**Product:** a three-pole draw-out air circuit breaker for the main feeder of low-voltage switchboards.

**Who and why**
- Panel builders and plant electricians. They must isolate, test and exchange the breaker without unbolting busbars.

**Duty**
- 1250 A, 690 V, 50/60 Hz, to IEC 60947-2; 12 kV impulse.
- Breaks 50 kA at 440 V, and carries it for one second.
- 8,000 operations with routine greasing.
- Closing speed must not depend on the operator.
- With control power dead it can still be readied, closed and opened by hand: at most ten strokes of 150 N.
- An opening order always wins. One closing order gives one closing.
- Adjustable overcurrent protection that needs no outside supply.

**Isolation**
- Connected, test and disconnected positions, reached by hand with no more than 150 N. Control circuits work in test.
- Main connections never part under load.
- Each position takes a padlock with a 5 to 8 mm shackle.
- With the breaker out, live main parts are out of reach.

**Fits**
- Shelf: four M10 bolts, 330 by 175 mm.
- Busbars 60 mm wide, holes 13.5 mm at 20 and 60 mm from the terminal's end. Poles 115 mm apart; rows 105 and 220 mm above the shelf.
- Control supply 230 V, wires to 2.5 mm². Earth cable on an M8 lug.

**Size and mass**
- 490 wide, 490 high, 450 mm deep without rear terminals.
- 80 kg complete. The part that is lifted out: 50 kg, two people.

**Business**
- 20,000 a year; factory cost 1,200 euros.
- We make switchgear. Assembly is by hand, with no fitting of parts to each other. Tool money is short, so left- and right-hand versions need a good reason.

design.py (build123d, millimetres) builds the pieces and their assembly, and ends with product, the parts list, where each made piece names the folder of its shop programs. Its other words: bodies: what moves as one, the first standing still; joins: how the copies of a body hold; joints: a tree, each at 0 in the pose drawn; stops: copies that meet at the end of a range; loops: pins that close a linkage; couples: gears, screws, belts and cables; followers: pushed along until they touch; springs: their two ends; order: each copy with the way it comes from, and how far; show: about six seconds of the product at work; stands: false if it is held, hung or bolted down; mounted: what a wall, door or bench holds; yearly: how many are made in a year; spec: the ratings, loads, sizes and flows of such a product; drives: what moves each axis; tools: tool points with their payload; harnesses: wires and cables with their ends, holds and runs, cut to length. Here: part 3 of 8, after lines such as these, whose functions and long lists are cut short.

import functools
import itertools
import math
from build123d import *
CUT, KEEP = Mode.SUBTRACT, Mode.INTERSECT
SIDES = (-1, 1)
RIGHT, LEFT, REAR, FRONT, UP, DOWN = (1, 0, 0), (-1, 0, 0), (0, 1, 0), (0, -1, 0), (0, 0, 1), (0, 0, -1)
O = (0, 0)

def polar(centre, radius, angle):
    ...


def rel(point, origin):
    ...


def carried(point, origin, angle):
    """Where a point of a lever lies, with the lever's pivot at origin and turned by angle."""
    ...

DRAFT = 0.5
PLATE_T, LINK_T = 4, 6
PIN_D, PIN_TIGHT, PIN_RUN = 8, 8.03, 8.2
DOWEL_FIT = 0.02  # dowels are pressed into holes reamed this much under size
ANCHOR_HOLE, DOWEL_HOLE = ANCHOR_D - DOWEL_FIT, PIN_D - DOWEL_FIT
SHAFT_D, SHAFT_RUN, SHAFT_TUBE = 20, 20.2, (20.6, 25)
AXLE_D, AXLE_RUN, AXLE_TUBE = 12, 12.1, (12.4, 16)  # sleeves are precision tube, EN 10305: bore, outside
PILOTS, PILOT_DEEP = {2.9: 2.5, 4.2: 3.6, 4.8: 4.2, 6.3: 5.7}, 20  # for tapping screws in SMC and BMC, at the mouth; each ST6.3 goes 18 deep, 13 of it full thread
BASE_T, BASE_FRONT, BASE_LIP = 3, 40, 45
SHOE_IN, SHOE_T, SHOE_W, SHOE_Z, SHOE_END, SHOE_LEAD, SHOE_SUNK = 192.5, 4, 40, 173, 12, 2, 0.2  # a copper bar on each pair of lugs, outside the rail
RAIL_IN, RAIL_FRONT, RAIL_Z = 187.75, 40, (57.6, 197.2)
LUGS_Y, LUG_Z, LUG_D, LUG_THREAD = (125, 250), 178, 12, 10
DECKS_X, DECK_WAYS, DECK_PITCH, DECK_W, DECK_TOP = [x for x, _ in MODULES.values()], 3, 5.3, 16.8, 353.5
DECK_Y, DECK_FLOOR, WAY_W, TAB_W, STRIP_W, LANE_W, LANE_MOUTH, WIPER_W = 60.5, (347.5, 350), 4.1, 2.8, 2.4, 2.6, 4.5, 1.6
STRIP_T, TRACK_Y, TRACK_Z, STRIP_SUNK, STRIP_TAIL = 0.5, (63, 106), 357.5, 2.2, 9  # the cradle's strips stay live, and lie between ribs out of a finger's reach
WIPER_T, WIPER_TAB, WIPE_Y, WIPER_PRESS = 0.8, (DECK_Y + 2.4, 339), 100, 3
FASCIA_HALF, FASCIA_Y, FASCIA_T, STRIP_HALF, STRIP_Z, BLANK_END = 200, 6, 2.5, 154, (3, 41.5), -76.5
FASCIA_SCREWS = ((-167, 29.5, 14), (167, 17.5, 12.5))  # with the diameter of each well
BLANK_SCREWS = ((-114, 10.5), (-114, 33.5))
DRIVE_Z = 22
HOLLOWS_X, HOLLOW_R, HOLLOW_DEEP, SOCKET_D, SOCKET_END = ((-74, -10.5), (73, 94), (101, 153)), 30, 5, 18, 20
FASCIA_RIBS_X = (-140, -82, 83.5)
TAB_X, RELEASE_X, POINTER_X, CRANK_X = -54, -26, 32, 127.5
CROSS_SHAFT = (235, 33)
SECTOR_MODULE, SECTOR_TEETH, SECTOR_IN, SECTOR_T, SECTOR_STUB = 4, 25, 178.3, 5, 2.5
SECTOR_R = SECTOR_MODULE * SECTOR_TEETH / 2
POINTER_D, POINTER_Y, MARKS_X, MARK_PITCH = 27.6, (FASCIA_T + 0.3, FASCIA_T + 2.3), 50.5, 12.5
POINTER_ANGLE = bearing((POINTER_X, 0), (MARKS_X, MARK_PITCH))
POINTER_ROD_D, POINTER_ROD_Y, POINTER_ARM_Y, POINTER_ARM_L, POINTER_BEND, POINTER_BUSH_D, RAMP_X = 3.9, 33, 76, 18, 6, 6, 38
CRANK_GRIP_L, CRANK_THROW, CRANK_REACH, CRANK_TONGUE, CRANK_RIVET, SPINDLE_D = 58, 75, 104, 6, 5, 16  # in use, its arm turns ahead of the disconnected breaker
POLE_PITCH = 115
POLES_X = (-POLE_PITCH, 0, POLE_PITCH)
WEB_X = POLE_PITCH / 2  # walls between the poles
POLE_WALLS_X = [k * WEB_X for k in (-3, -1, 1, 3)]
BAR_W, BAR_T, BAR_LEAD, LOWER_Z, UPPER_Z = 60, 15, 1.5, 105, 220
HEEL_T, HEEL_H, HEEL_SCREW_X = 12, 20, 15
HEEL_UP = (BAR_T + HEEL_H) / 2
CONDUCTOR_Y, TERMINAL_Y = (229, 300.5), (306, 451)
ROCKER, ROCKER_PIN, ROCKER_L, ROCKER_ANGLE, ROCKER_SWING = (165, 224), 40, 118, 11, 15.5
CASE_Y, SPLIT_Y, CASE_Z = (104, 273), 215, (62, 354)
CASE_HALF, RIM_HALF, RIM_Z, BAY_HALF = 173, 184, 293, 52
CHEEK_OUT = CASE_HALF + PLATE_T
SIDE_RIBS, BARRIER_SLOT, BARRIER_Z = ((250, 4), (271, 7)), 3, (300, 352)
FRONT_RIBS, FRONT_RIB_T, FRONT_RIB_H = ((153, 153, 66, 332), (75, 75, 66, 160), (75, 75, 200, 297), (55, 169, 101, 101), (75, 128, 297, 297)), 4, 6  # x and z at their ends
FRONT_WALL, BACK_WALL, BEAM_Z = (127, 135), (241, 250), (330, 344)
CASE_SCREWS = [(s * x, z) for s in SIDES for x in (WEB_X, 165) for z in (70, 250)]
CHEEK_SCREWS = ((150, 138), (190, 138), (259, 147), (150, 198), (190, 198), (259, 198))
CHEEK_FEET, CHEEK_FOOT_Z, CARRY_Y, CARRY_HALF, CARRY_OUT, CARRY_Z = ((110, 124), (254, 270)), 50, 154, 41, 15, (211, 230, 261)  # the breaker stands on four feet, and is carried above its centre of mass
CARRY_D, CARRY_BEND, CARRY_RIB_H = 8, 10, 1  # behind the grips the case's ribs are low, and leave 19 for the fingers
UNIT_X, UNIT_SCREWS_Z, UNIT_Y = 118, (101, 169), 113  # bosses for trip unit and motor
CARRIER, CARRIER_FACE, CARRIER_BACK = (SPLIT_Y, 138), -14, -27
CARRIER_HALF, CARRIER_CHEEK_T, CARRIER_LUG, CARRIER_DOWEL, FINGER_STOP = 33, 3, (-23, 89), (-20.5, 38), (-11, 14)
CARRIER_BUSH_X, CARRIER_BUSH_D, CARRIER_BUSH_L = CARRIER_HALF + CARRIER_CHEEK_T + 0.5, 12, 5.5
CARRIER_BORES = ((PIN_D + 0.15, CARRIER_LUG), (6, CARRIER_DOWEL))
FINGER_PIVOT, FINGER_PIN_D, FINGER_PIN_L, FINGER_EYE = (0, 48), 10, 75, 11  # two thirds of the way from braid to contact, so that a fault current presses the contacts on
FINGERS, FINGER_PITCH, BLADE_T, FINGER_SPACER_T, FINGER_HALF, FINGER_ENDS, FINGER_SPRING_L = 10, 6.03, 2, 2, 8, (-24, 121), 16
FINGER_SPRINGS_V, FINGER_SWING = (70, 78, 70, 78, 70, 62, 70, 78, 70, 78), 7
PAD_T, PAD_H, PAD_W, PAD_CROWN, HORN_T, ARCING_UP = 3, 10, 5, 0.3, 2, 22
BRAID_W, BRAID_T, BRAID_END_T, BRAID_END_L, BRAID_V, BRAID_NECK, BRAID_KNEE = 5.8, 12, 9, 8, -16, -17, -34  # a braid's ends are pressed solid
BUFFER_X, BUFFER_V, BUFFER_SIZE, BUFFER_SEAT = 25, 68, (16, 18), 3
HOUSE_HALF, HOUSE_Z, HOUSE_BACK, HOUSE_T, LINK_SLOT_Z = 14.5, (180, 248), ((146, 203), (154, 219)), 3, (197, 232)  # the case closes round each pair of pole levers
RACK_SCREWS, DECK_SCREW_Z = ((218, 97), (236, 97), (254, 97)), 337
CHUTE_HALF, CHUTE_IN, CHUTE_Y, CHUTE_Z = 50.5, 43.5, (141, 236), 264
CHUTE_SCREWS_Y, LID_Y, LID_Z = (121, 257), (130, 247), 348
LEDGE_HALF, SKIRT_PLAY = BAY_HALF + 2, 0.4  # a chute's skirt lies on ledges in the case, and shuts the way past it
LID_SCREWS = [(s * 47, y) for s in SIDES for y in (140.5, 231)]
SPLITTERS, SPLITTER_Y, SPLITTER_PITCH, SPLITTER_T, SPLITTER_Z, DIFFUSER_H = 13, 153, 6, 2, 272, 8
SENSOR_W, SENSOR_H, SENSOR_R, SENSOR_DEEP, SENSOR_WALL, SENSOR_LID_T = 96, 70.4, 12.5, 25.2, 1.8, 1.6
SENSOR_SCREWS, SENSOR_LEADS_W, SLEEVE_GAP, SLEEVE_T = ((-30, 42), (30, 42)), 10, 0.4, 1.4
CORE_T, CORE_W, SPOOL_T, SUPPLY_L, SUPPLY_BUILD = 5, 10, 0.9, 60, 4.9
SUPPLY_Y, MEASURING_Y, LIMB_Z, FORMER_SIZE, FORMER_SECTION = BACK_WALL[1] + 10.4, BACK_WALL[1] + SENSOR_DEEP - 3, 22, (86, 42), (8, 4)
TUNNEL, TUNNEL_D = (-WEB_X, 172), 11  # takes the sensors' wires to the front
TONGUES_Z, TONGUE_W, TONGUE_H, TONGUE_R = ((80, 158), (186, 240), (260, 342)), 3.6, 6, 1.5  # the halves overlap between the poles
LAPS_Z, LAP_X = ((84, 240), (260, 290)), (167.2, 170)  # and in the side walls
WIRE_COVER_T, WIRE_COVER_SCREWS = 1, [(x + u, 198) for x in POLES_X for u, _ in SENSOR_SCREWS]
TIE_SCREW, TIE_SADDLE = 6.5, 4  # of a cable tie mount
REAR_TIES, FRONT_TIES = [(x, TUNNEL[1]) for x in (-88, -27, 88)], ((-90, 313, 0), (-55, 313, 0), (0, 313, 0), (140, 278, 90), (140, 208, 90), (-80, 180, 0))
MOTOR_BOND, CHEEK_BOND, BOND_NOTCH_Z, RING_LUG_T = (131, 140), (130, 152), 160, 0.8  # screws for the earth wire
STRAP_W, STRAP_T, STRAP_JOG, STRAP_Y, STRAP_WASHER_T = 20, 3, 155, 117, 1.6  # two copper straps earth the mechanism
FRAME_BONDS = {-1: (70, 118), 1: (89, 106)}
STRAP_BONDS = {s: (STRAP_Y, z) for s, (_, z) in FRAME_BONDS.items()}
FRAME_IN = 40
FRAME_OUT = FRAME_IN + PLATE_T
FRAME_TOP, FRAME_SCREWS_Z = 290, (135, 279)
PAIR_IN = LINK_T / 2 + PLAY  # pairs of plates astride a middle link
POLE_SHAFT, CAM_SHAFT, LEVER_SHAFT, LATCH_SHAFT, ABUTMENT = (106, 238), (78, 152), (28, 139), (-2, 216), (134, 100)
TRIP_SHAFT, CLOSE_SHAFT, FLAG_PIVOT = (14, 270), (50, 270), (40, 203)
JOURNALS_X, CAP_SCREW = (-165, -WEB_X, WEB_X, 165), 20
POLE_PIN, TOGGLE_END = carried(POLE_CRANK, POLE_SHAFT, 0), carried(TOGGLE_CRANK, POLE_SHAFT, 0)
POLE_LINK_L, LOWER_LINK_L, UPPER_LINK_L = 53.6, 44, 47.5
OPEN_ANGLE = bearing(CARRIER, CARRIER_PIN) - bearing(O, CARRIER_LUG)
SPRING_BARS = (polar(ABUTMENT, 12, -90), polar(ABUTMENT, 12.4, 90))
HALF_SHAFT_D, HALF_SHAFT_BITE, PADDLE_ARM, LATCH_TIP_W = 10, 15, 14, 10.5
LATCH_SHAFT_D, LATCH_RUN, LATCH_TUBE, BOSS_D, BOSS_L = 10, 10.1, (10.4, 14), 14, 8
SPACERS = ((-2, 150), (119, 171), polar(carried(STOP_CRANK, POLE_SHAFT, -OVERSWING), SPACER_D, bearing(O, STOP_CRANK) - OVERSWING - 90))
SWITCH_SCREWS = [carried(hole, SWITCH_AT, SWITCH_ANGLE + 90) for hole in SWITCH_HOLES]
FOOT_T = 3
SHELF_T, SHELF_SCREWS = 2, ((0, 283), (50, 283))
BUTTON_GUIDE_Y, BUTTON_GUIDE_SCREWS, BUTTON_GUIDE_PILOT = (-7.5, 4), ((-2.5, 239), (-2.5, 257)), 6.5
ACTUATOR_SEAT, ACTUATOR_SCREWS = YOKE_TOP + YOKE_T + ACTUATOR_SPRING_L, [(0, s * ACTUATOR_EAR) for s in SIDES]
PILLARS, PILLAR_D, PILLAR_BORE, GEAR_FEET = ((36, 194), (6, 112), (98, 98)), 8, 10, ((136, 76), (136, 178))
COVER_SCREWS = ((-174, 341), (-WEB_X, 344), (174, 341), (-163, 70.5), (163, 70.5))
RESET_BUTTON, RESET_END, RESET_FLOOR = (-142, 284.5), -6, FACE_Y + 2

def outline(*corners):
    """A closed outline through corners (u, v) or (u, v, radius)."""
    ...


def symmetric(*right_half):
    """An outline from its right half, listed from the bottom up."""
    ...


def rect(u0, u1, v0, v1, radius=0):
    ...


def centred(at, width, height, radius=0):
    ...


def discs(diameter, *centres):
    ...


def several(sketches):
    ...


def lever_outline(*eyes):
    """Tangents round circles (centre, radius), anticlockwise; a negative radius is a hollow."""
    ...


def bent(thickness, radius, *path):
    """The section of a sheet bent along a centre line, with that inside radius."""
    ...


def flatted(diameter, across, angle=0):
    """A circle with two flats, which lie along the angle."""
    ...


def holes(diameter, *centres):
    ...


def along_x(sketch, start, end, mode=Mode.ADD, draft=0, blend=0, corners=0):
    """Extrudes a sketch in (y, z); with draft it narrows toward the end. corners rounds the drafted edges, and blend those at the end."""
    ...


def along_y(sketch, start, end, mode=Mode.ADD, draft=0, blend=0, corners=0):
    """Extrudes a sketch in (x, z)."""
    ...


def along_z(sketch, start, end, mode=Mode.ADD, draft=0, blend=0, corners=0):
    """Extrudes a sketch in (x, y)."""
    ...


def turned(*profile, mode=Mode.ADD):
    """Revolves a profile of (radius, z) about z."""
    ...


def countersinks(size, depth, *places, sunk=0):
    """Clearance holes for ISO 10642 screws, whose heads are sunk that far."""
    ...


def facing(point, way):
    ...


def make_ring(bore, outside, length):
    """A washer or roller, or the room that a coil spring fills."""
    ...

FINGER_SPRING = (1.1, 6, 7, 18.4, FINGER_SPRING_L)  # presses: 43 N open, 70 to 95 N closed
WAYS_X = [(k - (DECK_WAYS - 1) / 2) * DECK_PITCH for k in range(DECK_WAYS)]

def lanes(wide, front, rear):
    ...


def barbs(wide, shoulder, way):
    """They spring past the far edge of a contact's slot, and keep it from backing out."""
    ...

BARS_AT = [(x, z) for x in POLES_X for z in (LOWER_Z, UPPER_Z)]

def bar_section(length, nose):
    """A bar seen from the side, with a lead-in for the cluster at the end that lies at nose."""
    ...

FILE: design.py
def make_pointer():
    face, back = POINTER_Y
    with BuildPart() as pointer:
        along_y(discs(POINTER_D, O), face, back)
        along_y(discs(9.5, O), back, BASE_FRONT - 1.2, draft=DRAFT)
        fillet(pointer.edges(Select.LAST).sort_by(Axis.Y)[0], 0.8)
        along_y(discs(6, O), face, POINTER_ROD_Y, CUT, DRAFT)
        along_y(discs(POINTER_ROD_D - 0.1, O), POINTER_ROD_Y, BASE_FRONT, CUT)
        arrow = outline((4.5, -1.2), (8.5, -1.2), (8.5, -3.3), (13, 0), (8.5, 3.3), (8.5, 1.2), (4.5, 1.2))
        along_y(arrow.rotate(Axis.Z, POINTER_ANGLE), face, face + 0.7, CUT)
    return pointer.part


def finger_hollows(wall):
    """The hollows in the fascia's strip or, with a wall, their backs."""
    with BuildPart() as hollows:
        along_y(several(rect(x0 - wall, x1 + wall, 0, BASE_LIP) for x0, x1 in HOLLOWS_X), -1, FASCIA_Y + FASCIA_T, draft=1)
        along_x(discs(2 * (HOLLOW_R + wall), (HOLLOW_DEEP - HOLLOW_R, DRIVE_Z - 0.5)), -FASCIA_HALF, FASCIA_HALF, KEEP)
    return hollows.part


def fascia_outline(wall, radius):
    return symmetric(*[(x - wall, z, radius) for x, z in ((FASCIA_HALF, wall), (FASCIA_HALF, 39.5 - wall), (177.5, 39.5 - wall), (177.5, 46.5 - wall))])


def make_fascia():
    inside, (low, top), t, socket = FASCIA_Y + FASCIA_T, STRIP_Z, FASCIA_T, (0, DRIVE_Z)
    with BuildPart() as fascia:
        along_y(fascia_outline(0, 1), BASE_FRONT, FASCIA_Y, draft=DRAFT, blend=0.5)
        along_y(rect(BLANK_END, STRIP_HALF + 1, low, top, 1), FASCIA_Y, 0, draft=2, blend=0.5)
        with BuildPart(mode=CUT):
            along_y(fascia_outline(t, 1.6), BASE_FRONT, inside, draft=DRAFT, blend=1)
            along_y(rect(BLANK_END + t, STRIP_HALF + 1 - t, low + t, top - t, 1.5), inside, t, draft=2, blend=1)
            add(finger_hollows(t), mode=CUT)
            along_y(several(rect(x - 0.8, x + 0.8, 0, BASE_LIP) for x in FASCIA_RIBS_X), 0, 30, CUT, DRAFT)
        along_y(discs(SOCKET_D + 3, socket), t, SOCKET_END, draft=DRAFT)  # leads the crank into the screw
        along_y(discs(SOCKET_D, socket), 0, SOCKET_END, CUT, DRAFT)
        chamfer(fascia.edges(Select.LAST).sort_by(Axis.Y)[0], 0.8)
        add(finger_hollows(0), mode=CUT)
        for x, z, well in FASCIA_SCREWS:
            along_y(discs(well + 4, (x, z)), inside, BASE_FRONT, draft=DRAFT)
            along_y(discs(well, (x, z)), FASCIA_Y, BASE_FRONT - t, CUT, DRAFT, 0.8)
        along_y(discs(5.5, *FASCIA_SCREWS), inside, BASE_FRONT, CUT)
        along_y(discs(6, *BLANK_SCREWS), inside, 15, draft=DRAFT)
        along_y(discs(2.3, *BLANK_SCREWS), FASCIA_Y, 15, CUT)
        along_y(rect(35, 68, 5.5, 38, 0.5), 0, 0.8, CUT)
        along_y(several(centred((MARKS_X, DRIVE_Z + k * MARK_PITCH), 2.6, 2.6) for k in (-1, 0, 1)), 0.8, 1.2, CUT)  # marks of the three positions
        with BuildSketch(mode=Mode.PRIVATE) as openings:
            add(discs(26, (POINTER_X + 0.5, DRIVE_Z)))
            add(rect(35.5, 50, 0, 46), mode=KEEP)
            for diameter, x in ((10.4, RELEASE_X), (23, CRANK_X)):
                add(discs(diameter, (x, DRIVE_Z)))
            add(rect(TAB_X - 2.25, TAB_X + 2.25, 5.8, 36.2))
            for opening in (discs(9, (167, 36.5)), rect(165, 169, 29, 42.5), rect(159.5, 169, 40.5, 42.5), rect(186, 195.5, 4, 6)):  # for the door interlock
                add(opening)
        along_y(openings.sketch, inside, 0, CUT)
    return fascia.part


def make_lock_blank():
    with BuildPart() as blank:
        along_y(rect(-STRIP_HALF, BLANK_END - 0.4, *STRIP_Z, 1), FASCIA_Y, 0, draft=2, blend=0.5)
        along_y(rect(2 - STRIP_HALF, BLANK_END - 2.4, STRIP_Z[0] + 2, STRIP_Z[1] - 2, 1.2), FASCIA_Y, 2, CUT, 2, 0.8)
        along_y(discs(9.6, *BLANK_SCREWS), 2, FASCIA_Y, draft=1)
        along_y(several(centred((-STRIP_HALF, z), 6, 5) for _, z in BLANK_SCREWS), FASCIA_Y, FASCIA_Y - 2, CUT)  # slots to prise it off
        along_y(discs(6.6, *BLANK_SCREWS), 0, 3.5, CUT, 1, 0.4)
        along_y(discs(3.2, *BLANK_SCREWS), 0, FASCIA_Y, CUT)
        with BuildSketch(Plane.XZ):  # knock-out for a key lock
            with Locations((-94.5, DRIVE_Z)):
                add(flatted(23, 20, 90))
                add(flatted(21.6, 18.6, 90), mode=CUT)
        extrude(amount=-0.8, mode=CUT)
    return blank.part


CRANK_JOINTS_Y = (CRANK_GRIP_L + 10, CRANK_GRIP_L + 10 + CRANK_THROW)


def crank_tongue(eye, shoulder, end):
    """Mills the end of a bar to go between the crank's two arms."""
    for s in SIDES:
        flat_on(s * CRANK_TONGUE / 2, shoulder, end)
    along_x(discs(CRANK_RIVET + 0.1, (0, eye)), -CRANK_TONGUE, CRANK_TONGUE, CUT)


def make_crank_spindle():  # the grip is moulded round it, and through its cross hole
    eye = CRANK_JOINTS_Y[0]
    with BuildPart() as spindle:
        along_z(discs(SPINDLE_D, O), -1, eye + 7)
        crank_tongue(eye, eye - 8, eye + 7)
        along_x(discs(CRANK_RIVET + 0.1, (0, 12)), -SPINDLE_D, SPINDLE_D, CUT)
    return spindle.part


def make_crank_grip():
    with BuildPart() as grip:
        turned((0, -4.3), (11, -4, 1.5), (11, CRANK_GRIP_L), (0, CRANK_GRIP_L + 1))
        add(make_crank_spindle(), mode=CUT)
    return grip.part


def make_crank_arm():  # two lie astride the tongues of spindle and shank; folded straight for stowing
    with BuildPart() as arm:
        with BuildSketch():
            add(lever_outline((O, 7), ((CRANK_THROW, 0), 7)))
            add(centred((CRANK_THROW, 0), 14, 14, 2))
            holes(CRANK_RIVET + 0.1, O, (CRANK_THROW, 0))
        extrude(amount=PLATE_T)
    return arm.part


def make_crank_shank():  # 10 mm hexagon
    with BuildPart() as shank:
        with BuildSketch(Plane.XY.offset(-7)):
            RegularPolygon(5, 6, major_radius=False)
        extrude(amount=CRANK_REACH + 7)
        crank_tongue(0, 10, -7)
    return shank.part


# ---------------------------------------------------------------- breaker: case


def in_each_pole(*right_half):
    return several(symmetric(*right_half).translate((x, 0)) for x in POLES_X)


def case_half(wall, end, bush_seat):
    """Three compartments that are open at the split; ribs carry the pivots' bushes and take the screws."""
    low, top, rib, seat = CASE_Z[0] + 6, CASE_Z[1] + 2, BAY_HALF - 10, CARRIER_BUSH_X
    screws = [(y, z) for y, z in CHEEK_SCREWS if (y < SPLIT_Y) == (end < SPLIT_Y)]
    with BuildPart() as half:
        along_y(symmetric((CASE_HALF, CASE_Z[0]), (CASE_HALF, RIM_Z), (RIM_HALF, RIM_Z), (RIM_HALF, CASE_Z[1])), SPLIT_Y, end, draft=DRAFT)
        along_y(several(centred((0, z), 2 * CASE_HALF, 12) for z in {z for _, z in screws}), SPLIT_Y, end)  # seats for the cheeks
        along_y(several(centred((0, z), 2 * (CASE_HALF + high), 6) for z, high in SIDE_RIBS), SPLIT_Y, end, draft=DRAFT, corners=1.5)
        tee = ((seat, 10), (seat + 8, 10), (seat + 11, 6), (BAY_HALF, 6))
        ribs = [(u, CARRIER[1] + s * v) for s in SIDES for u, v in tee[::s]]
        ribs += [corner for z0, z1 in ((192, 204), (244, 256)) for corner in ((BAY_HALF, z0), (rib, z0), (rib, z1), (BAY_HALF, z1))]
        along_y(in_each_pole((rib - 1, low), (BAY_HALF, low + 13), *ribs, (BAY_HALF, top)), SPLIT_Y, wall, CUT, DRAFT)
        along_y(in_each_pole((BAY_HALF - 1.2, BEAM_Z[1]), (BAY_HALF - 1, top)), wall, end, CUT)
        along_z(in_each_pole(*[(LEDGE_HALF, y) for y in LID_Y]), BEAM_Z[1], top, CUT, -DRAFT)
        along_y(discs(TUNNEL_D + 9, TUNNEL), wall, SPLIT_Y, draft=DRAFT)
        along_y(discs(TUNNEL_D, TUNNEL), SPLIT_Y, end, CUT, DRAFT)
        along_y(several(centred((s * 175.5, 314), 8, 32) for s in SIDES), SPLIT_Y, end + math.copysign(5, SPLIT_Y - end), CUT, DRAFT, corners=2)
        for x in POLES_X:
            along_x(bush_seat, x - seat - CARRIER_BUSH_L, x + seat + CARRIER_BUSH_L, CUT)
        for s in SIDES:
            along_x(discs(PILOTS[4.8], *screws), s * CASE_HALF, s * (CASE_HALF - 13), CUT)
    return half.part


UNIT_SCREWS = [*[(-UNIT_X, z) for z in UNIT_SCREWS_Z], *GEAR_FEET, *[(RESET_BUTTON[0], RESET_BUTTON[1] + v) for _, v in ACTUATOR_SCREWS]]
CAP_SCREWS = [(x, POLE_SHAFT[1] + s * CAP_SCREW) for x in JOURNALS_X for s in SIDES]
FRAME_SCREWS = [(s * WEB_X, z) for s in SIDES for z in FRAME_SCREWS_Z]
BUFFER_FACE = carried((CARRIER_BACK, BUFFER_V), CARRIER, OPEN_ANGLE)
BUFFERS_AT = [(x + s * BUFFER_X, BUFFER_FACE[1]) for x in POLES_X for s in SIDES]
DECK_SCREWS = [(x, DECK_SCREW_Z) for x in DECKS_X]


def tongues(play):
    return several(centred((s * WEB_X, (z0 + z1) / 2), TONGUE_W + 2 * play, z1 - z0 + 2 * play) for s in SIDES for z0, z1 in TONGUES_Z)


def laps(inner, outer, play):
    return several(rect(*sorted((s * inner, s * outer)), z0 - play, z1 + play) for s in SIDES for z0, z1 in LAPS_Z)


def lever_houses(wall):
    """They keep the earthed pole levers out of the arc chambers, and the arc's gas out of the mechanism; with a wall, the room inside them."""
    (low, top), ((y0, z0), (y1, z1)), front = HOUSE_Z, HOUSE_BACK, FRONT_WALL[0]
    with BuildPart() as houses:
        along_y(in_each_pole((HOUSE_HALF - wall, low + wall), (HOUSE_HALF - wall, top - wall)), front, y1, draft=1, corners=HOUSE_T + 2 - wall)
        along_x(outline((front, low), (y0 - wall, low), (y0 - wall, z0 + wall / 4), (y1 - wall, z1 + wall / 4), (y1 - wall, top), (front, top)), -CASE_HALF, CASE_HALF, KEEP)
    return houses.part

def make_front_case():
    front, (wall, inside), rim, bush = CASE_Y[0], FRONT_WALL, CASE_HALF - 6, CARRIER_BUSH_D / 2
    cap = outline((0, -bush - 0.6), (0, bush + 0.6), (-bush, bush + 0.4, 3), (-bush, -bush - 0.4, 3))  # only keeps a bush in the rear half's seat, so a step between the halves does no harm
    with BuildPart() as case:
        add(case_half(inside, front, cap.translate(CARRIER)))
        along_y(several(centred((s * (CASE_HALF + CARRY_RIB_H + 5), z), 10, 10) for s in SIDES for z, _ in SIDE_RIBS), CARRY_Y + CARRY_HALF, front, CUT, -DRAFT)
        along_y(rect(-rim, rim, CASE_Z[0] + 6, BEAM_Z[0]), front, wall, CUT, 1)
        for x0, x1, z0, z1 in FRONT_RIBS:
            along_y(several(centred((s * (x0 + x1) / 2, (z0 + z1) / 2), x1 - x0 + FRONT_RIB_T, z1 - z0 + FRONT_RIB_T) for s in SIDES), wall, wall - FRONT_RIB_H, draft=3)
        along_y(several(centred((x, POLE_SHAFT[1]), 13.6, 56) for x in JOURNALS_X), wall, POLE_SHAFT[0], draft=DRAFT)  # pedestals of the pole shaft
        along_x(rect(front, POLE_SHAFT[0], POLE_SHAFT[1] - 29, POLE_SHAFT[1] + 29), -CASE_HALF, CASE_HALF, CUT)
        along_x(discs(SHAFT_RUN, POLE_SHAFT), -CASE_HALF, CASE_HALF, CUT)
        along_y(several(centred(at, 12, 12) for at in UNIT_SCREWS), wall, UNIT_Y, draft=1, corners=5.5)
        along_y(discs(12, *COVER_SCREWS[3:]), wall + 1, front, draft=1)
        along_y(rect(-BAY_HALF - 1, BAY_HALF + 1, CASE_Z[0] + 4, 133), inside, 166, draft=DRAFT)  # recess for the closing spring
        along_y(centred((0, ABUTMENT[1]), 2 * BAY_HALF - 2, 54), wall, 160, CUT, DRAFT, corners=3)
        along_y(several(centred((s * (WEB_X + 0.5), CASE_Z[0] + 10.5), 7, 7) for s in SIDES), wall, 178, CUT, DRAFT, corners=2.5)  # coring
        along_y(discs(5, *FRAME_SCREWS[::2]), wall, 166, CUT, DRAFT)  # coring
        add(lever_houses(0))
        add(lever_houses(HOUSE_T), mode=CUT)
        along_y(in_each_pole(*[(LINK_T / 2 + 0.4, z) for z in LINK_SLOT_Z]), inside, HOUSE_BACK[1][0], CUT, -DRAFT)  # for the pole links
        along_y(several(centred(at, *BUFFER_SIZE) for at in BUFFERS_AT), inside - BUFFER_SEAT, inside, CUT, -1)
        notches = ((1, BOND_NOTCH_Z, 8), *[(s, z, STRAP_W + 1) for s, (_, z) in STRAP_BONDS.items()])  # for the earth wire and straps
        along_y(several(centred((s * (CASE_HALF - 3), z), 8, high) for s, z, high in notches), front, front + 4, CUT, 2)
        along_y(centred((CASE_HALF, CHEEK_BOND[1]), 4, 5), front, CHEEK_BOND[0] + 3, CUT, DRAFT)  # clears the tip of the earth wire's screw
        along_y(discs(PILOTS[4.8], *COVER_SCREWS), front, front + 18, CUT, DRAFT)
        along_y(discs(PILOTS[4.8], *UNIT_SCREWS), UNIT_Y, UNIT_Y + 16, CUT, DRAFT)
        for screws, mouth, way in ((CAP_SCREWS, POLE_SHAFT[0], 1), (FRAME_SCREWS, wall, 1), (CASE_SCREWS, SPLIT_Y, -1)):
            along_y(discs(PILOTS[6.3], *screws), mouth, mouth + way * PILOT_DEEP, CUT, DRAFT)
        along_y(discs(PILOTS[2.9], *DECK_SCREWS), front, front + 12, CUT)
        along_y(discs(PILOTS[2.9], *[polar(tie, TIE_SCREW, tie[2] + 90) for tie in FRONT_TIES]), wall, wall + 5.6, CUT)
        along_y(tongues(0.2), SPLIT_Y, SPLIT_Y - TONGUE_H - 0.5, CUT, 2, corners=TONGUE_R)
        along_y(laps(LAP_X[0] - 2, LAP_X[1] + 0.2, 0.2), SPLIT_Y, SPLIT_Y - TONGUE_H - 0.5, CUT, 2, corners=1)
        along_z(discs(PILOTS[4.8], *[(x, CHUTE_SCREWS_Y[0]) for x in POLES_X]), BEAM_Z[1], BEAM_Z[0] - 1, CUT)
    return case.part


HEELS_AT = [(x, z) for x in POLES_X for z in (LOWER_Z - HEEL_UP, UPPER_Z + HEEL_UP)]
SENSOR_SCREWS_AT = [(x + u, LOWER_Z + v) for x in POLES_X for u, v in SENSOR_SCREWS]
CASE_SCREW_Y = CASE_Y[1] - 6


def make_rear_case():
    back, (inside, wall), low, rib = CASE_Y[1], BACK_WALL, CASE_Z[0] + 6, BAY_HALF - 10
    with BuildPart() as case:
        add(case_half(inside, back, discs(CARRIER_BUSH_D, CARRIER)))
        for pocket in (
            ((rib - 1, low), (BAY_HALF, low + 13), (BAY_HALF, 141)),
            ((BAY_HALF, 204), (BAY_HALF, 242), (rib, 242), (rib, 258), (BAY_HALF, 258), (BAY_HALF, BEAM_Z[0])),
        ):
            along_y(in_each_pole(*pocket), back, wall, CUT, 1)
        with BuildSketch(mode=Mode.PRIVATE) as trough:  # for the sensors' wires
            add(in_each_pole((SENSOR_LEADS_W / 2, 139), (SENSOR_LEADS_W / 2, 153), (BAY_HALF, 153), (BAY_HALF, 192)))
            add(centred((0, TUNNEL[1]), 2 * POLE_PITCH, TUNNEL_D + 5))
        along_y(trough.sketch, back, wall, CUT, 1)
        along_y(discs(PILOTS[2.9], *[(x, z + TIE_SCREW) for x, z in REAR_TIES]), wall, wall - 5.6, CUT)
        along_y(several(centred((s * CASE_HALF, RACK_SCREWS[0][1]), 2.4, 8) for s in SIDES), SPLIT_Y, back, CUT, -DRAFT)  # clears the tips of the racks' screws
        along_y(tongues(0), SPLIT_Y, SPLIT_Y - TONGUE_H, draft=2, corners=TONGUE_R)
        along_y(laps(*LAP_X, 0), SPLIT_Y, SPLIT_Y - TONGUE_H, draft=2, corners=1)
        lips = [rect(x + s * BARRIER_SLOT - 1.5, x + s * BARRIER_SLOT + 1.5, *BARRIER_Z) for x in POLE_WALLS_X for s in SIDES]
        along_y(several(lips), back, back + 8, draft=1)  # slots for barriers between the poles
        along_y(several(centred(at, BAR_W + 0.4, BAR_T + 0.4) for at in BARS_AT), inside, wall, CUT, -DRAFT)
        along_y(discs(13, *CASE_SCREWS), back, CASE_SCREW_Y, CUT, 1)
        along_y(several(centred(at, 7.6, 7.6) for at in CASE_SCREWS), SPLIT_Y, CASE_SCREW_Y - 5, CUT, DRAFT, corners=3)
        along_y(discs(6.6, *CASE_SCREWS), CASE_SCREW_Y, SPLIT_Y, CUT)
        along_y(discs(PILOTS[2.9], *SENSOR_SCREWS_AT, *WIRE_COVER_SCREWS), back, back - 13, CUT)
        along_z(discs(PILOTS[4.8], *[(x, CHUTE_SCREWS_Y[1]) for x in POLES_X]), BEAM_Z[1], BEAM_Z[0] - 1, CUT)
        countersinks(6, wall - inside, *[facing((x + s * HEEL_SCREW_X, wall, z), REAR) for x, z in HEELS_AT for s in SIDES])
    return case.part


ROCKER_PIN_AT = polar(ROCKER, ROCKER_PIN, ROCKER_ANGLE)


def make_cheek():
    land, ramp, ((front, toe), (heel, rear)), sole = ROCKER_PIN_AT[1] - PIN_D / 2, ROCKER_PIN_AT[0] + 20.8, CHEEK_FEET, CHEEK_FOOT_Z
    with BuildPart() as cheek:
        with BuildSketch():  # the top edge lifts the shutter's rocker
            add(outline((front, sole, 3), (toe, sole, 3), (toe + 8, 66, 4), (heel - 8, 66, 4), (heel, sole, 3), (rear, sole, 3),
                        (rear, land - 12, 4), (ramp + 11, land - 12, 4), (ramp, land, 4), (front, land, 4)))
            holes(5.3, *CHEEK_SCREWS)
            holes(5, *RACK_SCREWS)
            holes(4, CHEEK_BOND)
            holes(6, *STRAP_BONDS.values())
            holes(LUG_D + 0.1, *[(y, LUG_Z) for y in LUGS_Y])
            add(several([rect(144, 232, 152, 184, 8), rect(126, 198, 84, 122, 8)]), mode=CUT)
        extrude(amount=PLATE_T)
    return cheek.part


def carrying_path():
    half = [(CARRY_D / 2 + out, CARRY_HALF, z) for out, z in zip((0, 0, CARRY_OUT), CARRY_Z)]
    return [*[(x, -y, z) for x, y, z in half], *reversed(half)]


def make_carrying_grip():  # a bow of round bar, for a hand or a sling's hook
    with BuildPart() as grip:
        with BuildLine() as path:
            FilletPolyline(*carrying_path(), radius=CARRY_BEND)
        with BuildSketch(Plane(carrying_path()[0])):
            Circle(CARRY_D / 2)
        sweep(path=path.line)
    return grip.part


def lug_blank():  # its collar leads the breaker down between the rails
    neck, collar, end, root = LUG_D / 2, RAIL_IN - CHEEK_OUT - 0.25, SHOE_IN - CHEEK_OUT, 0.3 - PLATE_T
    with BuildPart() as lug:
        turned((0, root), (neck - 0.5, root), (neck, root + 0.5), (neck, 0), (neck + 4, 0), (neck + 4, collar - 2), (neck + 2, collar), (neck, collar), (neck, end), (0, end))
    return lug.part


def make_lug():
    end = SHOE_IN - CHEEK_OUT
    with BuildPart() as lug:
        add(lug_blank())
        along_z(discs(5, O), end, end - LUG_THREAD, CUT)
    return lug.part


def make_earth_shoe():  # earths the breaker, and keeps the rail from spreading off the lugs
    half = (LUGS_Y[1] - LUGS_Y[0]) / 2
    with BuildPart() as shoe:
        along_x(centred(O, 2 * (half + SHOE_END), SHOE_W), 0, SHOE_T)
        chamfer(shoe.edges().filter_by(Axis.Z).group_by(Axis.X)[-1], SHOE_LEAD)
        chamfer(shoe.edges().filter_by(Axis.Y).group_by(Axis.X)[0].sort_by(Axis.Z)[0], SHOE_LEAD - 0.5)
        countersinks(5, SHOE_T, *[facing((SHOE_T, s * half, LUG_Z - SHOE_Z), RIGHT) for s in SIDES], sunk=SHOE_SUNK)
    return shoe.part


def make_rack():
    pitch, line, lean = math.pi * SECTOR_MODULE, CROSS_SHAFT[1] + SECTOR_R, math.tan(math.radians(20))
    teeth = [CROSS_SHAFT[0] + (SECTOR_TEETH / 4 - k - 0.5) * pitch for k in (7, 6, 5, 4)]
    flank = ((-1, 1.25), (-1, -1), (1, -1), (1, 1.25))
    corners = [(y + s * (pitch / 4 - 0.1 + rise * SECTOR_MODULE * lean), line + rise * SECTOR_MODULE, 1 if rise > 0 else 0) for y in teeth for s, rise in flank]
    with BuildPart() as rack:
        with BuildSketch():
            add(outline((208, corners[0][1], 2), *corners, (264, corners[0][1]), (264, 106, 3), (208, 106, 3)))
            holes(5.2, *RACK_SCREWS)
        extrude(amount=LINK_T)
    return rack.part


def make_bearing_cap():
    with BuildPart() as cap:
        along_y(centred(O, 13, 54), 0, -15, draft=1)
        along_x(outline((0, -28), (0, 28), (-7, 28), (-7, 13), (-15, 9, 3), (-15, -9, 3), (-7, -13), (-7, -28)), -7, 7, KEEP)
        along_x(discs(SHAFT_RUN, O), -7, 7, CUT)
        along_y(discs(6.8, (0, -CAP_SCREW), (0, CAP_SCREW)), 0, -7, CUT, 1)
    return cap.part


def make_contact_deck():  # ribs above and below its floor part the ways
    (under, floor), back, half, beam, tab = DECK_FLOOR, CASE_Y[0], DECK_W / 2, BEAM_Z[1], WIPER_TAB[0]
    foot, ribs = DECK_SCREW_Z - 5.5, under - 1.5
    with BuildPart() as deck:
        along_x(outline((DECK_Y, ribs), (back - FOOT_T, ribs), (back - FOOT_T, foot), (back, foot), (back, beam), (back + 2, beam), (back + 2, ribs), (back, ribs), (back, DECK_TOP, 1), (DECK_Y, DECK_TOP)), -half, half)
        along_y(symmetric((half - 0.3, foot), (half, under), (half - 0.1, DECK_TOP)), DECK_Y, back + 2, KEEP)
        along_z(lanes(WAY_W, DECK_Y - 1, back + 1), floor, DECK_TOP, CUT, -DRAFT)
        along_z(lanes(WAY_W, DECK_Y - 1, back - FOOT_T), under, ribs, CUT)
        along_z(lanes(TAB_W + 0.2, tab - WIPER_T / 2, tab + 2), floor, floor - 1.4, CUT)
        along_z(several(centred((x, tab), TAB_W - 0.08, WIPER_T - 0.08) for x in WAYS_X), floor, under, CUT)
        along_y(discs(3.2, (0, DECK_SCREW_Z)), back - FOOT_T, back, CUT)
    return deck.part


def make_wiper():  # a leaf that ducks under the shield's edge and the holder's nose as the breaker goes in; its tail is a 2.8 x 0.8 tab, DIN 46244
    root, crest = DECK_FLOOR[1] + WIPER_T / 2, TRACK_Z - WIPER_T / 2
    with BuildPart() as wiper:
        along_x(bent(WIPER_T, 2 * WIPER_T, WIPER_TAB, (WIPER_TAB[0], root), (WIPER_TAB[0] + 5, root), (WIPE_Y - 1, crest), (WIPE_Y + 1, crest), (WIPE_Y + 9.5, crest - 7)), -TAB_W, TAB_W)
        along_z(symmetric((TAB_W / 2, DECK_Y), (TAB_W / 2, WIPE_Y - 24), (WIPER_W / 2, WIPE_Y - 14), (WIPER_W / 2, WIPE_Y + 11)), WIPER_TAB[1], TRACK_Z + 1, KEEP)  # its tip gives sideways too
        along_y(barbs(TAB_W, DECK_FLOOR[0] - 0.1, -1), WIPER_TAB[0] - WIPER_T / 2, WIPER_TAB[0] + WIPER_T / 2)
    return wiper.part


def make_tie_mount():
    with BuildPart() as mount:
        along_z(rect(-4, 4, -4, TIE_SCREW + 4, 2), 0, 1.5)
        along_z(centred(O, 8, 5), 0, TIE_SADDLE)
        along_y(rect(-1.6, 1.6, 1.5, TIE_SADDLE - 1.2), -4, 4, CUT)
        along_z(discs(3.2, (0, TIE_SCREW)), 0, 1.5, CUT)
    return mount.part


# ---------------------------------------------------------------- breaker: poles


def make_conductor():
    length = CONDUCTOR_Y[1] - CONDUCTOR_Y[0]
    with BuildPart() as conductor:
        along_x(bar_section(length, length), -BAR_W / 2, BAR_W / 2)
    return conductor.part


def make_fixed_contact():
    with BuildPart() as contact:
        along_y(centred(O, BAR_W, PAD_H), 0, -PAD_T)
    return contact.part


def make_arc_horn():
    low, high = -HORN_T / 2, 6 - HORN_T / 2
    with BuildPart() as horn:
        along_x(bent(HORN_T, 3, (low, 9), (low, 30), (high, 43), (high, 113)), -20, 20)
    return horn.part


def make_horn_contact():
    with BuildPart() as contact:
        along_y(centred(O, 16, PAD_H), 0, -PAD_T)
    return contact.part


CONTACT_V = UPPER_Z - CARRIER[1]
FINGERS_X = [(k - (FINGERS - 1) / 2) * FINGER_PITCH for k in range(FINGERS)]
FINGER_SPRINGS = list(zip(FINGERS_X, FINGER_SPRINGS_V))
MAIN_X, ARCING_X = [x for x in FINGERS_X if abs(x) > FINGER_PITCH], [x for x in FINGERS_X if abs(x) < FINGER_PITCH]
MAINS, ARCERS = len(MAIN_X), len(ARCING_X)  # the two middle fingers make first and break last


def blade_tail():
    """The corners from the pivot's eye down, with the notch that the braid is welded into."""
    half, floor, (low, high), v = FINGER_HALF, BRAID_END_L - FINGER_HALF - 1, [BRAID_V + s * BRAID_END_T / 2 for s in SIDES], FINGER_PIVOT[1]
    front, rear = [((s * half, v - s * 10, 4), (s * (FINGER_EYE + 0.5), v, 9), (s * half, v + s * 10, 4)) for s in SIDES]
    return *front, (-half, high), (floor, high), (floor, low), (-half, low), (-half, FINGER_ENDS[0], 1), (half, FINGER_ENDS[0], 6), *rear


def make_finger_blade():  # ends in an arcing horn
    half, tip = FINGER_HALF, FINGER_ENDS[1]
    return flat_piece(BLADE_T, outline(*blade_tail(), (half, CONTACT_V + 12, 6), (0, tip, 2), (-half + 2, tip, 2), (-half, CONTACT_V + 12, 6)), (FINGER_PIN_D + 0.1, FINGER_PIVOT))


def make_arcing_blade():  # its back is relieved for the longer wipe
    half, tip = FINGER_HALF, FINGER_ENDS[1]
    return flat_piece(BLADE_T, outline(*blade_tail(), (half, CONTACT_V + ARCING_UP + 7, 4), (2, tip, 2), (-3.5, tip, 2), (-half, 76, 6)), (FINGER_PIN_D + 0.1, FINGER_PIVOT))


def make_moving_contact():  # crowned, as it rolls on the fixed contact
    edge, half = PAD_T - PAD_CROWN, PAD_H / 2
    with BuildPart() as contact:
        with BuildSketch():
            with BuildLine():
                Polyline((edge, half), (0, half), (0, -half), (edge, -half))
                ThreePointArc((edge, -half), (PAD_T, 0), (edge, half))
            make_face()
        extrude(amount=PAD_W / 2, both=True)
    return contact.part


def make_arcing_contact():
    return make_moving_contact()


def make_braid():
    start, knee = (carried((u, BRAID_V), O, OPEN_ANGLE) for u in (BRAID_NECK, BRAID_KNEE))
    foot, heel = LOWER_Z - HEEL_UP - CARRIER[1], CONDUCTOR_Y[0] - CARRIER[0]
    with BuildPart() as braid:
        along_x(bent(BRAID_T, 5, start, knee, (knee[0], foot), (heel - BRAID_END_L, foot)), -BRAID_W / 2, BRAID_W / 2)
        along_y(centred((0, foot), BRAID_W, BRAID_END_T), heel - BRAID_END_L, heel)
    return braid.part


def make_braid_end():
    shoulder = -FINGER_HALF - 1
    with BuildPart() as end:
        along_x(centred((BRAID_V, 0), BRAID_T, BRAID_W), BRAID_NECK, shoulder)
        along_x(centred((BRAID_V, 0), BRAID_END_T, BRAID_W), shoulder, shoulder + BRAID_END_L)
    return end.part


def make_finger_spacer():
    return make_ring(FINGER_PIN_D + 0.2, FINGER_PIN_D + 8, FINGER_SPACER_T)


def make_carrier():
    face, back, (u, v), slot = CARRIER_FACE, CARRIER_BACK, CARRIER_LUG, PAIR_IN
    with BuildPart() as carrier:
        along_z(outline((face, 30), (face, v + 8.2), (u - 8, v + 8, 7.9), (u - 8, v - 4, 6), (back, v - 10, 3), (back, 30.2, 2)), -CARRIER_HALF, CARRIER_HALF)
        along_x(rect(v - 9.5, v + 10, -slot, slot), face, u - 8, CUT, -DRAFT)  # for the pole link
        along_x(discs(FINGER_SPRING[1] + 0.5, *[(v, x) for x, v in FINGER_SPRINGS]), face, -FINGER_HALF - FINGER_SPRING_L, CUT, DRAFT)
        along_z(several(discs(*bore) for bore in CARRIER_BORES), -CARRIER_HALF, CARRIER_HALF, CUT)
    return carrier.part


def make_carrier_cheek():
    with BuildPart() as cheek:
        with BuildSketch():
            add(lever_outline((O, 9), (FINGER_PIVOT, FINGER_EYE), (CARRIER_LUG, 9), (CARRIER_DOWEL, 7.5), (FINGER_STOP, 7.5)))
            holes(PIN_D, O)
            holes(FINGER_PIN_D - DOWEL_FIT, FINGER_PIVOT)
            holes(DOWEL_HOLE, CARRIER_LUG)
            holes(6 - DOWEL_FIT, FINGER_STOP, CARRIER_DOWEL)
        extrude(amount=CARRIER_CHEEK_T)
    return cheek.part


def make_carrier_bush():
    return make_ring(PIN_RUN, CARRIER_BUSH_D, CARRIER_BUSH_L)


def make_buffer():  # two catch each carrier as it flies open
    length, lean = BUFFER_FACE[0] - FRONT_WALL[1] + BUFFER_SEAT, 10 * math.tan(math.radians(OPEN_ANGLE))
    with BuildPart() as buffer:
        along_y(centred(O, *BUFFER_SIZE), 0, length + lean, draft=1)
        along_x(outline((0, -10), (length + lean, -10), (length - lean, 10), (0, 10)), -BUFFER_X, BUFFER_X, KEEP)
    return buffer.part


def make_pole_link():  # its fins follow the lips of the lever house's slot, and keep it shut while the arc burns
    with BuildPart() as link:
        with BuildSketch():
            add(lever_outline((O, 7.5), ((POLE_LINK_L, 0), 7.5)))
            add(outline((9, 6), (POLE_LINK_L + 3, 6), (POLE_LINK_L - 1, 19.6, 2), (42, 17.3, 20), (28, 15.7, 20), (18, 12.3, 10)))
            add(outline((-6, -3), (1.8, -15.6, 1.5), (10, -11.3, 20), (20, -10, 10), (25, -7)))
            holes(PIN_RUN, O, (POLE_LINK_L, 0))
        extrude(amount=LINK_T)
    return link.part


SPLITTERS_Y = [SPLITTER_Y + k * SPLITTER_PITCH for k in range(SPLITTERS)]
RUNNER_Y, SPLITTER_HALF, SPLITTER_H, LID_WELL = SPLITTER_Y - SPLITTER_PITCH, CHUTE_IN + 2.3, BEAM_Z[1] - DIFFUSER_H - SPLITTER_Z, 3


def make_chute_housing():
    (front, rear), seat, top = CHUTE_Y, BEAM_Z[1], CASE_Z[1]
    with BuildPart() as chute:
        along_z(rect(-CHUTE_HALF, CHUTE_HALF, front - 5, rear + 4.5), seat, CHUTE_Z, draft=DRAFT, corners=2)
        along_z(rect(-CHUTE_HALF, CHUTE_HALF, CHUTE_SCREWS_Y[0] - 8, CHUTE_SCREWS_Y[1] + 8, 3), seat, top, draft=DRAFT)
        along_z(symmetric(*[(LEDGE_HALF - SKIRT_PLAY, y - s * SKIRT_PLAY) for s, y in zip(SIDES, LID_Y)]), seat, LID_Z, draft=DRAFT)
        along_z(rect(-BAY_HALF, BAY_HALF, *LID_Y), LID_Z, top, CUT, -1)
        along_z(rect(-CHUTE_IN, CHUTE_IN, front, rear), LID_Z, CHUTE_Z, CUT, DRAFT)
        along_z(several(centred((0, y + SPLITTER_T / 2), 2 * SPLITTER_HALF + 0.2, SPLITTER_T + 0.1) for y in (RUNNER_Y, *SPLITTERS_Y)), SPLITTER_Z, LID_Z, CUT, -DRAFT)
        along_z(discs(10.5, *[(0, y) for y in CHUTE_SCREWS_Y]), top, LID_Z, CUT, 1)
        along_z(discs(5.3, *[(0, y) for y in CHUTE_SCREWS_Y]), top, seat, CUT)
        along_z(discs(PILOTS[2.9], *LID_SCREWS), LID_Z, LID_Z - 12, CUT)
    return chute.part


def make_splitter():
    with BuildPart() as splitter:
        along_y(symmetric((0, 40, 2), (6, 22), (33, 0, 2), (SPLITTER_HALF, 0), (SPLITTER_HALF, SPLITTER_H)), 0, SPLITTER_T)
    return splitter.part


def make_arc_runner():
    with BuildPart() as runner:
        along_y(rect(-SPLITTER_HALF, SPLITTER_HALF, 0, SPLITTER_H), 0, SPLITTER_T)
        along_x(bent(SPLITTER_T, 3, (SPLITTER_T / 2, 1), (SPLITTER_T / 2, -10), (15, -17)), -20, 20)
    return runner.part


def make_chute_diffuser():  # holds the splitters down, and the steel filter clear of them
    (front, rear), top, low = CHUTE_Y, BEAM_Z[1], BEAM_Z[1] - DIFFUSER_H
    with BuildPart() as diffuser:
        along_z(rect(0.2 - CHUTE_IN, CHUTE_IN - 0.2, front + 0.2, rear - 0.2), top, low, draft=1, corners=1)
        along_z(rect(3 - CHUTE_IN, CHUTE_IN - 3, front + 3, rear - 3), top, low + 3, CUT, 1, corners=1.5)
        along_z(several(centred((s * 20.5, y - (SPLITTER_PITCH - SPLITTER_T) / 2), 37, 3) for s in SIDES for y in SPLITTERS_Y), low + 3, low, CUT, 1)
    return diffuser.part


def make_chute_filter():
    with BuildPart() as gauze:
        with BuildSketch():
            Rectangle(2 * CHUTE_IN - 0.4, CHUTE_Y[1] - CHUTE_Y[0] - 0.4)
            with GridLocations(26, 6, 3, 14):
                Rectangle(22, 1.5, mode=CUT)
        extrude(amount=1)
    return gauze.part


def make_chute_lid():
    (front, rear), top = CHUTE_Y, CASE_Z[1]
    with BuildPart() as lid:
        along_z(rect(-CHUTE_HALF, CHUTE_HALF, LID_Y[0] + 0.2, LID_Y[1] - 0.2, 1), LID_Z, top, draft=1)
        along_z(rect(0.3 - CHUTE_IN, CHUTE_IN - 0.3, front + 0.3, rear - 0.3), LID_Z, BEAM_Z[1] + 1, draft=1)
        along_z(rect(3 - CHUTE_IN, CHUTE_IN - 3, front + 3, rear - 3), BEAM_Z[1] + 1, top - 3, CUT, 1)
        along_z(several(centred((s * 20.5, y), 37, 2.5) for s in SIDES for y in SPLITTERS_Y), top, top - 3, CUT, 1)
        along_z(several(centred((x + math.copysign(2, x), y), 11, 7, 3) for x, y in LID_SCREWS), top, top - LID_WELL, CUT, 1)
        along_z(discs(3.2, *LID_SCREWS), top, LID_Z, CUT)
        along_z(rect(-0.5, 0.5, *LID_Y), top, top - 0.5, CUT)
    return lid.part


def sensor_outline(inset):
    return centred(O, SENSOR_W - 2 * inset, SENSOR_H - 2 * inset, SENSOR_R - inset)


def round_bar(gap):
    return centred(O, BAR_W + 2 * gap, BAR_T + 2 * gap, gap + 0.4)


def make_sensor_housing():
    ear, mouth, window = CASE_Y[1] - BACK_WALL[1], SENSOR_LID_T, SLEEVE_GAP + SLEEVE_T + 0.1
    with BuildPart() as housing:
        for end in (mouth, SENSOR_DEEP + SENSOR_WALL):
            along_y(sensor_outline(0), ear + 2, end, draft=DRAFT)
        along_y(rect(-35, 35, SENSOR_H / 2 - 1, SENSOR_SCREWS[0][1] + 5, 0.5), ear, ear + 2)
        along_y(sensor_outline(SENSOR_WALL) - round_bar(window + SLEEVE_T - 0.3), mouth, SENSOR_DEEP, CUT, DRAFT)
        along_y(several(centred((s * 45.6, 0), 2.6, 20) for s in SIDES), SENSOR_DEEP, SUPPLY_Y - BACK_WALL[1] + CORE_T / 2, draft=DRAFT)  # ledges for the core
        along_y(round_bar(window), mouth, SENSOR_DEEP + SENSOR_WALL, CUT, DRAFT)
        along_y(centred((0, SENSOR_H / 2), SENSOR_LEADS_W, 8), mouth, ear, CUT, 1)  # for the leads
        along_y(discs(3.2, *SENSOR_SCREWS), ear, ear + 2, CUT)
    return housing.part


def make_sensor_lid():  # covers the heel's live screws; its sleeve lines the whole window, so that no joint leads from the bar to the coils
    with BuildPart() as lid:
        along_y(sensor_outline(0.2), 0, SENSOR_LID_T)
        along_y(round_bar(SLEEVE_GAP + SLEEVE_T), SENSOR_LID_T, SENSOR_DEEP + SENSOR_WALL, draft=DRAFT)
        along_y(round_bar(SLEEVE_GAP), 0, SENSOR_DEEP + SENSOR_WALL, CUT, DRAFT)  # CT window for a bar 60 x 15
    return lid.part


def make_wire_cover():  # keeps the sensors' wires from the live bars
    return flat_piece(WIRE_COVER_T, rect(2 - CASE_HALF, CASE_HALF - 2, LOWER_Z + SENSOR_SCREWS[0][1] + 5.2, 204, 3), (3.4, *WIRE_COVER_SCREWS))


def make_sensor_core():  # two like angles close to a ring, so that a wound spool slides onto each
    inner, outer = LIMB_Z - CORE_W / 2, LIMB_Z + CORE_W / 2
    with BuildPart() as core:
        along_y(outline((-35, outer), (-35, inner), (35, inner), (35, -outer), (45.5, -outer, 8), (45.5, outer, 8)), -CORE_T / 2, CORE_T / 2)
    return core.part


def former_ring(build, mode=Mode.ADD):
    (wide, high), (limb, thick) = FORMER_SIZE, FORMER_SECTION
    with BuildSketch(mode=Mode.PRIVATE) as ring:
        add(centred(O, wide + 2 * build, high + 2 * build, limb + 3 + build))
        add(centred(O, wide - 2 * (limb + build), high - 2 * (limb + build), 3 - build), mode=CUT)
    along_y(ring.sketch, -thick / 2 - build, thick / 2 + build, mode)


def make_sensor_former():
    with BuildPart() as former:
        former_ring(0)
    return former.part


def round_limb(build):
    return centred(O, CORE_T + 2 * build, CORE_W + 2 * build, build)


def make_supply_spool():
    end = SUPPLY_L / 2 + 1
    with BuildPart() as spool:
        along_x(round_limb(SPOOL_T), -end, end)
        for s in SIDES:
            along_x(round_limb(SPOOL_T + SUPPLY_BUILD), s * SUPPLY_L / 2, s * end)
        along_x(centred(O, CORE_T + 0.1, CORE_W + 0.1), -end, end, CUT)
    return spool.part


def make_supply_winding():  # 625 turns of 0.6 wire; the two of a sensor are in series, and carry 1 A at 1250 A
    with BuildPart() as coil:
        along_x(round_limb(SPOOL_T + SUPPLY_BUILD) - round_limb(SPOOL_T), -SUPPLY_L / 2, SUPPLY_L / 2)
    return coil.part


def make_measuring_winding():  # Rogowski coil
    with BuildPart() as coil:
        former_ring(1)
        former_ring(0, CUT)
        along_z(centred(O, 2, 3), FORMER_SIZE[1] / 2 - 1, FORMER_SIZE[1], CUT)  # the first and the last turn part here
    return coil.part


# ---------------------------------------------------------------- breaker: stored-energy mechanism


def flat_piece(thickness, section, *bores, origin=O):
    """A blanked piece with bores (diameter, centre, ...), drawn in place and referred to its pivot."""
    with BuildPart() as piece:
        with BuildSketch():
            with Locations(rel(O, origin)):
                add(section)
                for diameter, *centres in bores:
                    holes(diameter, *centres)
        extrude(amount=thickness)
    return piece.part

def frame_plate(s, anchors, pins, *openings):
    wall, middle, (y, z) = FRONT_WALL[0], s * (FRAME_IN + PLATE_T / 2), POLE_SHAFT
    rear, bend, flanges = wall - 1, wall - 2 * PLATE_T, [(z - 9.5, z + 9.5) for z in FRAME_SCREWS_Z]
    with BuildPart() as plate:
        with BuildSketch(mode=Mode.PRIVATE) as web:
            add(outline((-10, 141, 6), (20, 123, 10), (90, 79, 10), (144, 79, 6), (144, 121, 6), (rear, 121), (rear, FRAME_TOP), (-10, FRAME_TOP, 2),
                        (-10, 263), (-7, 260), (-7, 236), (-10, 233), (-14, 223, 8), (-14, 209, 8), (-10, 199, 8)))
            add(rect(y - 12, y + 40, z - 12, z + 12, 11.5), mode=CUT)
            add(several(rect(bend, wall, z0 - 4.5, z1 + 4.5) for z0, z1 in flanges), mode=CUT)
            holes(18, CAM_SHAFT)
            holes(14, POLE_PIN)  # the middle link's pin goes in here
            holes(AXLE_RUN, LEVER_SHAFT)
            holes(HALF_SHAFT_D + 0.1, TRIP_SHAFT, CLOSE_SHAFT)
            for opening in openings:
                add(opening, mode=CUT)
            holes(LATCH_RUN, LATCH_SHAFT)
            holes(PIN_D + 0.1, *SPRING_BARS)
            holes(PIN_D, FLAG_PIVOT, *pins)
            holes(6.4, *SPACERS)
            holes(ANCHOR_HOLE, *anchors)
            holes(6, FRAME_BONDS[s])
            holes(4, *SHELF_SCREWS)
            holes(3.2, *BUTTON_GUIDE_SCREWS)
            holes(3, *SWITCH_SCREWS)
        along_x(web.sketch, s * FRAME_IN, s * FRAME_OUT)
        for z0, z1 in flanges:
            along_z(bent(PLATE_T, PLATE_T, (middle, bend - 1), (middle, wall - PLATE_T / 2), (s * 66, wall - PLATE_T / 2)), z0, z1)
        along_y(discs(6.8, *[(s * WEB_X, z) for z in FRAME_SCREWS_Z]), wall, wall - PLATE_T, CUT)
    return plate.part
